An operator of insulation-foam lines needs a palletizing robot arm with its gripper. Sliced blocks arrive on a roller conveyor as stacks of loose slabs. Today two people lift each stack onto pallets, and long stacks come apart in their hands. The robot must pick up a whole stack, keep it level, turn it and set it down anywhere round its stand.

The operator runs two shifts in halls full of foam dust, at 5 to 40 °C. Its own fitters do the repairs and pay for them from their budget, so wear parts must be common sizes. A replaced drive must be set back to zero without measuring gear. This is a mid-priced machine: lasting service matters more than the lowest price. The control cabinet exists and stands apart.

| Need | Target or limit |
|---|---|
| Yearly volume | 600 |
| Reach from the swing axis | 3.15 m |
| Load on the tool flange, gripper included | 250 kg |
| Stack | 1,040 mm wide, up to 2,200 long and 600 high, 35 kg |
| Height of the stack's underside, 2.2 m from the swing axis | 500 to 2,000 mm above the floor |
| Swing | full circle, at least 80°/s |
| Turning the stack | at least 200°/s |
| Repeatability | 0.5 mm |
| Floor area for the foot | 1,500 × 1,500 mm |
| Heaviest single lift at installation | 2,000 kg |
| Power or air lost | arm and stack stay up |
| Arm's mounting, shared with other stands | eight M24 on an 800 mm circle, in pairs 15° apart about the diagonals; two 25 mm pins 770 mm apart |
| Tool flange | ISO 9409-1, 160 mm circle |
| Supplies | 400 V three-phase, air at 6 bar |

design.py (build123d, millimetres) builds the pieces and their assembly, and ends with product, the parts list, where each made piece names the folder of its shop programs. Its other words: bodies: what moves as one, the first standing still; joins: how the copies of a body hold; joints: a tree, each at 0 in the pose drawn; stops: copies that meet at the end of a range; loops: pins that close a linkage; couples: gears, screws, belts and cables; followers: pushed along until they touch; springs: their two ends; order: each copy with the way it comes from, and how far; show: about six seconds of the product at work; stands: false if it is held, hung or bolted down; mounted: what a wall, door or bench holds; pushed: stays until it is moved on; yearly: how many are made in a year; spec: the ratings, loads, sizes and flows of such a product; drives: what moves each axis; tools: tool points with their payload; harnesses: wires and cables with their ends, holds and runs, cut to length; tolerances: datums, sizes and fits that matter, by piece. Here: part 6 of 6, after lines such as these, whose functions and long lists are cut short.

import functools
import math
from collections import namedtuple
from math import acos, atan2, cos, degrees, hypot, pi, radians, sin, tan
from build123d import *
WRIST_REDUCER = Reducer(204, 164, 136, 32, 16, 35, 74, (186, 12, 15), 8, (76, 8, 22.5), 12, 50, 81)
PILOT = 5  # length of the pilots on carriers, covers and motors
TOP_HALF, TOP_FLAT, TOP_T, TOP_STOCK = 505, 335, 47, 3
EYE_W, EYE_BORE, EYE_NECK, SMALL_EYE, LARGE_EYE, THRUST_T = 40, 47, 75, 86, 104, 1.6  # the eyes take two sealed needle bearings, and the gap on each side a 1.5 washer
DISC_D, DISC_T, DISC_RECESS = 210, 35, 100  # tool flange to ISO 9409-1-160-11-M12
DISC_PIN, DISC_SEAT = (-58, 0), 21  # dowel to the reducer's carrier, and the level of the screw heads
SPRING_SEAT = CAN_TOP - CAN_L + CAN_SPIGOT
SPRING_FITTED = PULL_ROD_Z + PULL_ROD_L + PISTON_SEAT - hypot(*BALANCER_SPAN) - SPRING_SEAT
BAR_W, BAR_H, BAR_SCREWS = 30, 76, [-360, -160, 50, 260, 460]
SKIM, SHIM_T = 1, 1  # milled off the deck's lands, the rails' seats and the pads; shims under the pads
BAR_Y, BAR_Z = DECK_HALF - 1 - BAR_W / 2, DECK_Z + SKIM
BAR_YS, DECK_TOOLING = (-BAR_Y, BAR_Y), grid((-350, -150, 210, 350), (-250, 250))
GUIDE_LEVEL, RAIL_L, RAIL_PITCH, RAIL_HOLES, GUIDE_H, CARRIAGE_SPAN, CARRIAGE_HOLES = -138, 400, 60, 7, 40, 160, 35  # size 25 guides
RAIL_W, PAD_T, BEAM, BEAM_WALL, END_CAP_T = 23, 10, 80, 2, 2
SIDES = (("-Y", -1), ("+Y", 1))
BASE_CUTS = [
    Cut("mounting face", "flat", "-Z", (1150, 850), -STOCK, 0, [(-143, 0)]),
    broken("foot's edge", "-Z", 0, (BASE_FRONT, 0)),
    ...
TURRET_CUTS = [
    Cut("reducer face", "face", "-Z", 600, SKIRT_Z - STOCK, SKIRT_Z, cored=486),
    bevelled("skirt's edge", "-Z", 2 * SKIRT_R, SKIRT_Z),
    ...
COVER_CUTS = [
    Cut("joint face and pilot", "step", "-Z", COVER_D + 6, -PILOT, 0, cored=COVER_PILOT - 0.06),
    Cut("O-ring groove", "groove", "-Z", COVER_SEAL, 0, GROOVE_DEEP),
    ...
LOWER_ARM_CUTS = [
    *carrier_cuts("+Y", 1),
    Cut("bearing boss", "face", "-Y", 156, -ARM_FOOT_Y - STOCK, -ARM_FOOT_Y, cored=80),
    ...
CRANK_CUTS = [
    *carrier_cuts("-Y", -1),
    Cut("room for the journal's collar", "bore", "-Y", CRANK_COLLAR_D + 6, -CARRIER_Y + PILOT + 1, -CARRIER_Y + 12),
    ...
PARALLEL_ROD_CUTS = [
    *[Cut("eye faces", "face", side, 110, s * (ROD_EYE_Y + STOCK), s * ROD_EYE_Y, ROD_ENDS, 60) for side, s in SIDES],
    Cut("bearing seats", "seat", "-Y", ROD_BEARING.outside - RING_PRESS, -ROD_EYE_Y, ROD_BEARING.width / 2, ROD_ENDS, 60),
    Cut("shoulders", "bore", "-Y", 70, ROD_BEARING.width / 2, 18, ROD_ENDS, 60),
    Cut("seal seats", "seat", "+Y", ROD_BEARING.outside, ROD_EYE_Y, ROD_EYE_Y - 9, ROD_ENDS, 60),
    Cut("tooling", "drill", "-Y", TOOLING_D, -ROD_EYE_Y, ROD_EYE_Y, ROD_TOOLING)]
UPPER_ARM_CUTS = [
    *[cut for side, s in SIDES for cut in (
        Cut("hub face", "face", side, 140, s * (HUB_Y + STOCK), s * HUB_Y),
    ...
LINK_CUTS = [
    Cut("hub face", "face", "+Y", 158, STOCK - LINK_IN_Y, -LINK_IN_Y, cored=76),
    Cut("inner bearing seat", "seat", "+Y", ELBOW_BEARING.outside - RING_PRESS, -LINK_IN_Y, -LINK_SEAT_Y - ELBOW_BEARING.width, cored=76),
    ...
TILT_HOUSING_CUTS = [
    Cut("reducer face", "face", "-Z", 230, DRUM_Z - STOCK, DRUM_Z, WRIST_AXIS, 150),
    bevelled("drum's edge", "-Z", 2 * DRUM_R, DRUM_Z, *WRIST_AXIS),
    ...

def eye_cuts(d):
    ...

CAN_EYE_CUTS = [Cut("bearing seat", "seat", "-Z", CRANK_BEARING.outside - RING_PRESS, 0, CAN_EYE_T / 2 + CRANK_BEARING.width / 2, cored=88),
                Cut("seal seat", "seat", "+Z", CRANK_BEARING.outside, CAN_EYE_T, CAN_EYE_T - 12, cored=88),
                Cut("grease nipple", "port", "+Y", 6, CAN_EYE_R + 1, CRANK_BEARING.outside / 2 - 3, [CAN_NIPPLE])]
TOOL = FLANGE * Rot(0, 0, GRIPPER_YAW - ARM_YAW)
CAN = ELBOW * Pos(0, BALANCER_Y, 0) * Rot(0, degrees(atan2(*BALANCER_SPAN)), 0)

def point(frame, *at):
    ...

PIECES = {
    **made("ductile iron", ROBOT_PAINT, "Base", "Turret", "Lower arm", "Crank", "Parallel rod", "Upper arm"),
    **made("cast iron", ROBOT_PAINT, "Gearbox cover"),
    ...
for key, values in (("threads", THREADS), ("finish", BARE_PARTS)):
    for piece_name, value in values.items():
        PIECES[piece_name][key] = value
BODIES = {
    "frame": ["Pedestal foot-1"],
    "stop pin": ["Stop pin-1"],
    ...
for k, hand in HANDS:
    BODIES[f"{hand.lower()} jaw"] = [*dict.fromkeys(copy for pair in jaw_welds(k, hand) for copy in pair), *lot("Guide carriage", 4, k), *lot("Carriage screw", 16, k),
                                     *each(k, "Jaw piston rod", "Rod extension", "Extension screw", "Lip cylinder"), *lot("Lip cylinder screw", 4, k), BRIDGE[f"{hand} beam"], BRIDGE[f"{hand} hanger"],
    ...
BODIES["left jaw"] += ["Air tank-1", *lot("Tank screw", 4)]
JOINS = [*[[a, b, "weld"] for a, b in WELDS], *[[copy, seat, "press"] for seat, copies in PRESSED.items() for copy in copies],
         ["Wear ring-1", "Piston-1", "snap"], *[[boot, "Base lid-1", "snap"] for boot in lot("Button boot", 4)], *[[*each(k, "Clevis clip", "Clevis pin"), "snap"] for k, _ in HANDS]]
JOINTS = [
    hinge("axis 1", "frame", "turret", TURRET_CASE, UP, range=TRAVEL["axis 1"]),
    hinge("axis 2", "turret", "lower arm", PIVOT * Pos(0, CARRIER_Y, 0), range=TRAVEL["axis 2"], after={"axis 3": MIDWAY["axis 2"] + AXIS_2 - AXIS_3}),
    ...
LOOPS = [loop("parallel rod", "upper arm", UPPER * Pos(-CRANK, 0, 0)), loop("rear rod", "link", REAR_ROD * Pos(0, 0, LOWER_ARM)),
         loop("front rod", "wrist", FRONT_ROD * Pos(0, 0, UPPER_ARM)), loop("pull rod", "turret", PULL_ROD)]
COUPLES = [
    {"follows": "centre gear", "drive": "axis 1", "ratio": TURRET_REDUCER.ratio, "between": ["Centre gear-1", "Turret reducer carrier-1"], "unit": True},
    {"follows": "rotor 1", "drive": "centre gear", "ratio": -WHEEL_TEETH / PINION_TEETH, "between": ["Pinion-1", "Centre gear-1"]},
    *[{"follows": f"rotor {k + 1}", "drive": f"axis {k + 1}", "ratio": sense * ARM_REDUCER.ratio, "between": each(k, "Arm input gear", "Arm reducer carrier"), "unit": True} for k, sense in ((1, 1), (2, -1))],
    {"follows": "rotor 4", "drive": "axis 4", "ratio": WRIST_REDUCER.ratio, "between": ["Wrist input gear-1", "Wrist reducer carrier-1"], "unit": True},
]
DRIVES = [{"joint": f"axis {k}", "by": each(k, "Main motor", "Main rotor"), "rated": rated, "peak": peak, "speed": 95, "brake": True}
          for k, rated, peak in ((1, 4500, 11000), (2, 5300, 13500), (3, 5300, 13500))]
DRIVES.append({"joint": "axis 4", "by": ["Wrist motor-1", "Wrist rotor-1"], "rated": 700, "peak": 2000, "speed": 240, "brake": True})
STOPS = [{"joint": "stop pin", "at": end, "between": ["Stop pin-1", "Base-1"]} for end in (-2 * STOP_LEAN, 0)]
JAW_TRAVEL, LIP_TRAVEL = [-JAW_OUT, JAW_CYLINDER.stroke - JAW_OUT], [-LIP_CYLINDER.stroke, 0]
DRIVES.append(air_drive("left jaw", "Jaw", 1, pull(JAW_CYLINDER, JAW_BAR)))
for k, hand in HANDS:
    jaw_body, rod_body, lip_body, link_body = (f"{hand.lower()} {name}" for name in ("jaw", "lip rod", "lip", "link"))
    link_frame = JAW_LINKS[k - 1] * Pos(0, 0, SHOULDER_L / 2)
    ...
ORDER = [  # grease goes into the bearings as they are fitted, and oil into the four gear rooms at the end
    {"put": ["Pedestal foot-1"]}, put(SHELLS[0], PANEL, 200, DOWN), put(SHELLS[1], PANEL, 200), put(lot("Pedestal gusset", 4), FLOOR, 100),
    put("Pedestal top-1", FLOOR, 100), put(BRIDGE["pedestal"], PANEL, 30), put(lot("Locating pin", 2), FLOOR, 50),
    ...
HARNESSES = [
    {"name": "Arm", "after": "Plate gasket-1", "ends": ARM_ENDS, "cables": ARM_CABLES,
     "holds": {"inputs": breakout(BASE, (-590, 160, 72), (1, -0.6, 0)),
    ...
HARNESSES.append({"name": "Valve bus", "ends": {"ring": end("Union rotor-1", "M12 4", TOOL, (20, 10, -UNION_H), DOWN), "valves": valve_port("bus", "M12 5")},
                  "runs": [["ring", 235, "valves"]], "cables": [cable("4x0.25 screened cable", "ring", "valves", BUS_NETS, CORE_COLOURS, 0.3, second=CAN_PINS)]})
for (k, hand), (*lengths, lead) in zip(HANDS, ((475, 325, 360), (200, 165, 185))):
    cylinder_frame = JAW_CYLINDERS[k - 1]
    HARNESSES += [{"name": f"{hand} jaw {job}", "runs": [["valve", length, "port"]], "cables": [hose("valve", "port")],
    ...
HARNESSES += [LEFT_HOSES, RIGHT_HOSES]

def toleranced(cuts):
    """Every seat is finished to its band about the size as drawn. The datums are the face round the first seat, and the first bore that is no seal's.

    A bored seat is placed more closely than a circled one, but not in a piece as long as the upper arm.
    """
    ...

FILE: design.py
TOLERANCES = {name: toleranced(cuts) for name, cuts in {
    "Base": BASE_CUTS, "Turret": TURRET_CUTS, "Gearbox cover": COVER_CUTS, "Lower arm": LOWER_ARM_CUTS, "Crank": CRANK_CUTS, "Parallel rod": PARALLEL_ROD_CUTS,
    "Upper arm": UPPER_ARM_CUTS, "Levelling link": LINK_CUTS, "Tilt housing": TILT_HOUSING_CUTS, "Can eye": CAN_EYE_CUTS,
    "Small eye": eye_cuts(SMALL_EYE), "Large eye": eye_cuts(LARGE_EYE)}.items()}
FLAT_SEATS = {"Pedestal top": [((0, 0, TOP_T), 0.1)], "Bridge deck": [((0, y, SKIM), 0.05) for y in BAR_YS], "Carriage pad": [((0, 0, PAD_T - SKIM), 0.05)],
              "Rail bar": [((30, s * (BAR_W / 2 - SKIM), GUIDE_LEVEL - BAR_Z), 0.02) for _, s in SIDES]}
TOLERANCES.update({name: {"general": "ISO 2768-mK", "datums": [seats[0][0]], "features": [{"at": at, "place": band} for at, band in seats]} for name, seats in FLAT_SEATS.items()})
TOLERANCES["Turning disc"] = {"general": "ISO 2768-mK", "datums": [(0, DISC_D / 2 - 5, DISC_T), (WRIST_REDUCER.pilot / 2, 0, DISC_T - PILOT / 2)],
                              "features": [{"at": (*DISC_PIN, DISC_T - 8), "d": 12, "size": "H7", "position": 0.04, "ra": 1.6}]}
TOLERANCES["together"] = [["Pull rod", "Rod plug"]]

GRIPPER_KG, PEDESTAL_KG = 215, 1040
JAWS_OPEN, JAWS_SHUT = {"left jaw": JAW_TRAVEL[1]}, {"left jaw": 0}
LIPS_OUT, LIPS_UNDER = (dict.fromkeys(("left lip rod", "right lip rod"), stroke) for stroke in LIP_TRAVEL)
product = {
    "name": "Four-axis palletizing robot with a clamp gripper",
    "yearly": 600,
    "pieces": PIECES, "bodies": BODIES, "joins": JOINS, "joints": JOINTS, "loops": LOOPS, "couples": COUPLES, "stops": STOPS, "drives": DRIVES,
    "springs": [{"copy": f"{name} spring-1", "from": ["balancer", point(CAN, 0, 0, SPRING_SEAT)], "to": ["pull rod", point(CAN, 0, 0, SPRING_SEAT + SPRING_FITTED)]} for name in ("Outer", "Inner")],
    "followers": [{"joint": "stop pin", "between": ["Stop pin-1", "Turret-1"], "pushed": True}],
    "tools": [{"on": "Turning disc-1", "at": point(TOOL), "payload_kg": 35}],  # with the gripper it takes up the 250 kg rating; it hangs between the jaws
    "harnesses": HARNESSES, "order": ORDER, "tolerances": TOLERANCES,
    "show": [{"move": {"axis 2": -35, "axis 3": -30}, "seconds": 1.2}, {"move": {"axis 1": 130, "axis 4": -40}, "seconds": 1.8},
             {"move": LIPS_OUT, "seconds": 0.4}, {"move": {"axis 2": 5, "axis 3": -8}, "seconds": 1.2}, {"move": JAWS_OPEN, "seconds": 0.6},
             {"move": {"axis 2": -25, "axis 3": -25}, "seconds": 0.8}, {"move": {"axis 1": 0, "axis 4": 0}, "seconds": 1.8},
             {"move": {"axis 2": 0, "axis 3": 0}, "seconds": 0.8}, {"move": JAWS_SHUT, "seconds": 0.6}, {"move": LIPS_UNDER, "seconds": 0.4}],
    "stands": False, "mounted": ["Pedestal foot-1"],  # on eight M20 anchors that belong to the floor
    "spec": {"grams": 1000 * (1650 + GRIPPER_KG + PEDESTAL_KG), "volts": 400, "mates": [["Turning disc-1", "PCD 160"], ["Base-1", "PCD 800"]]},
}
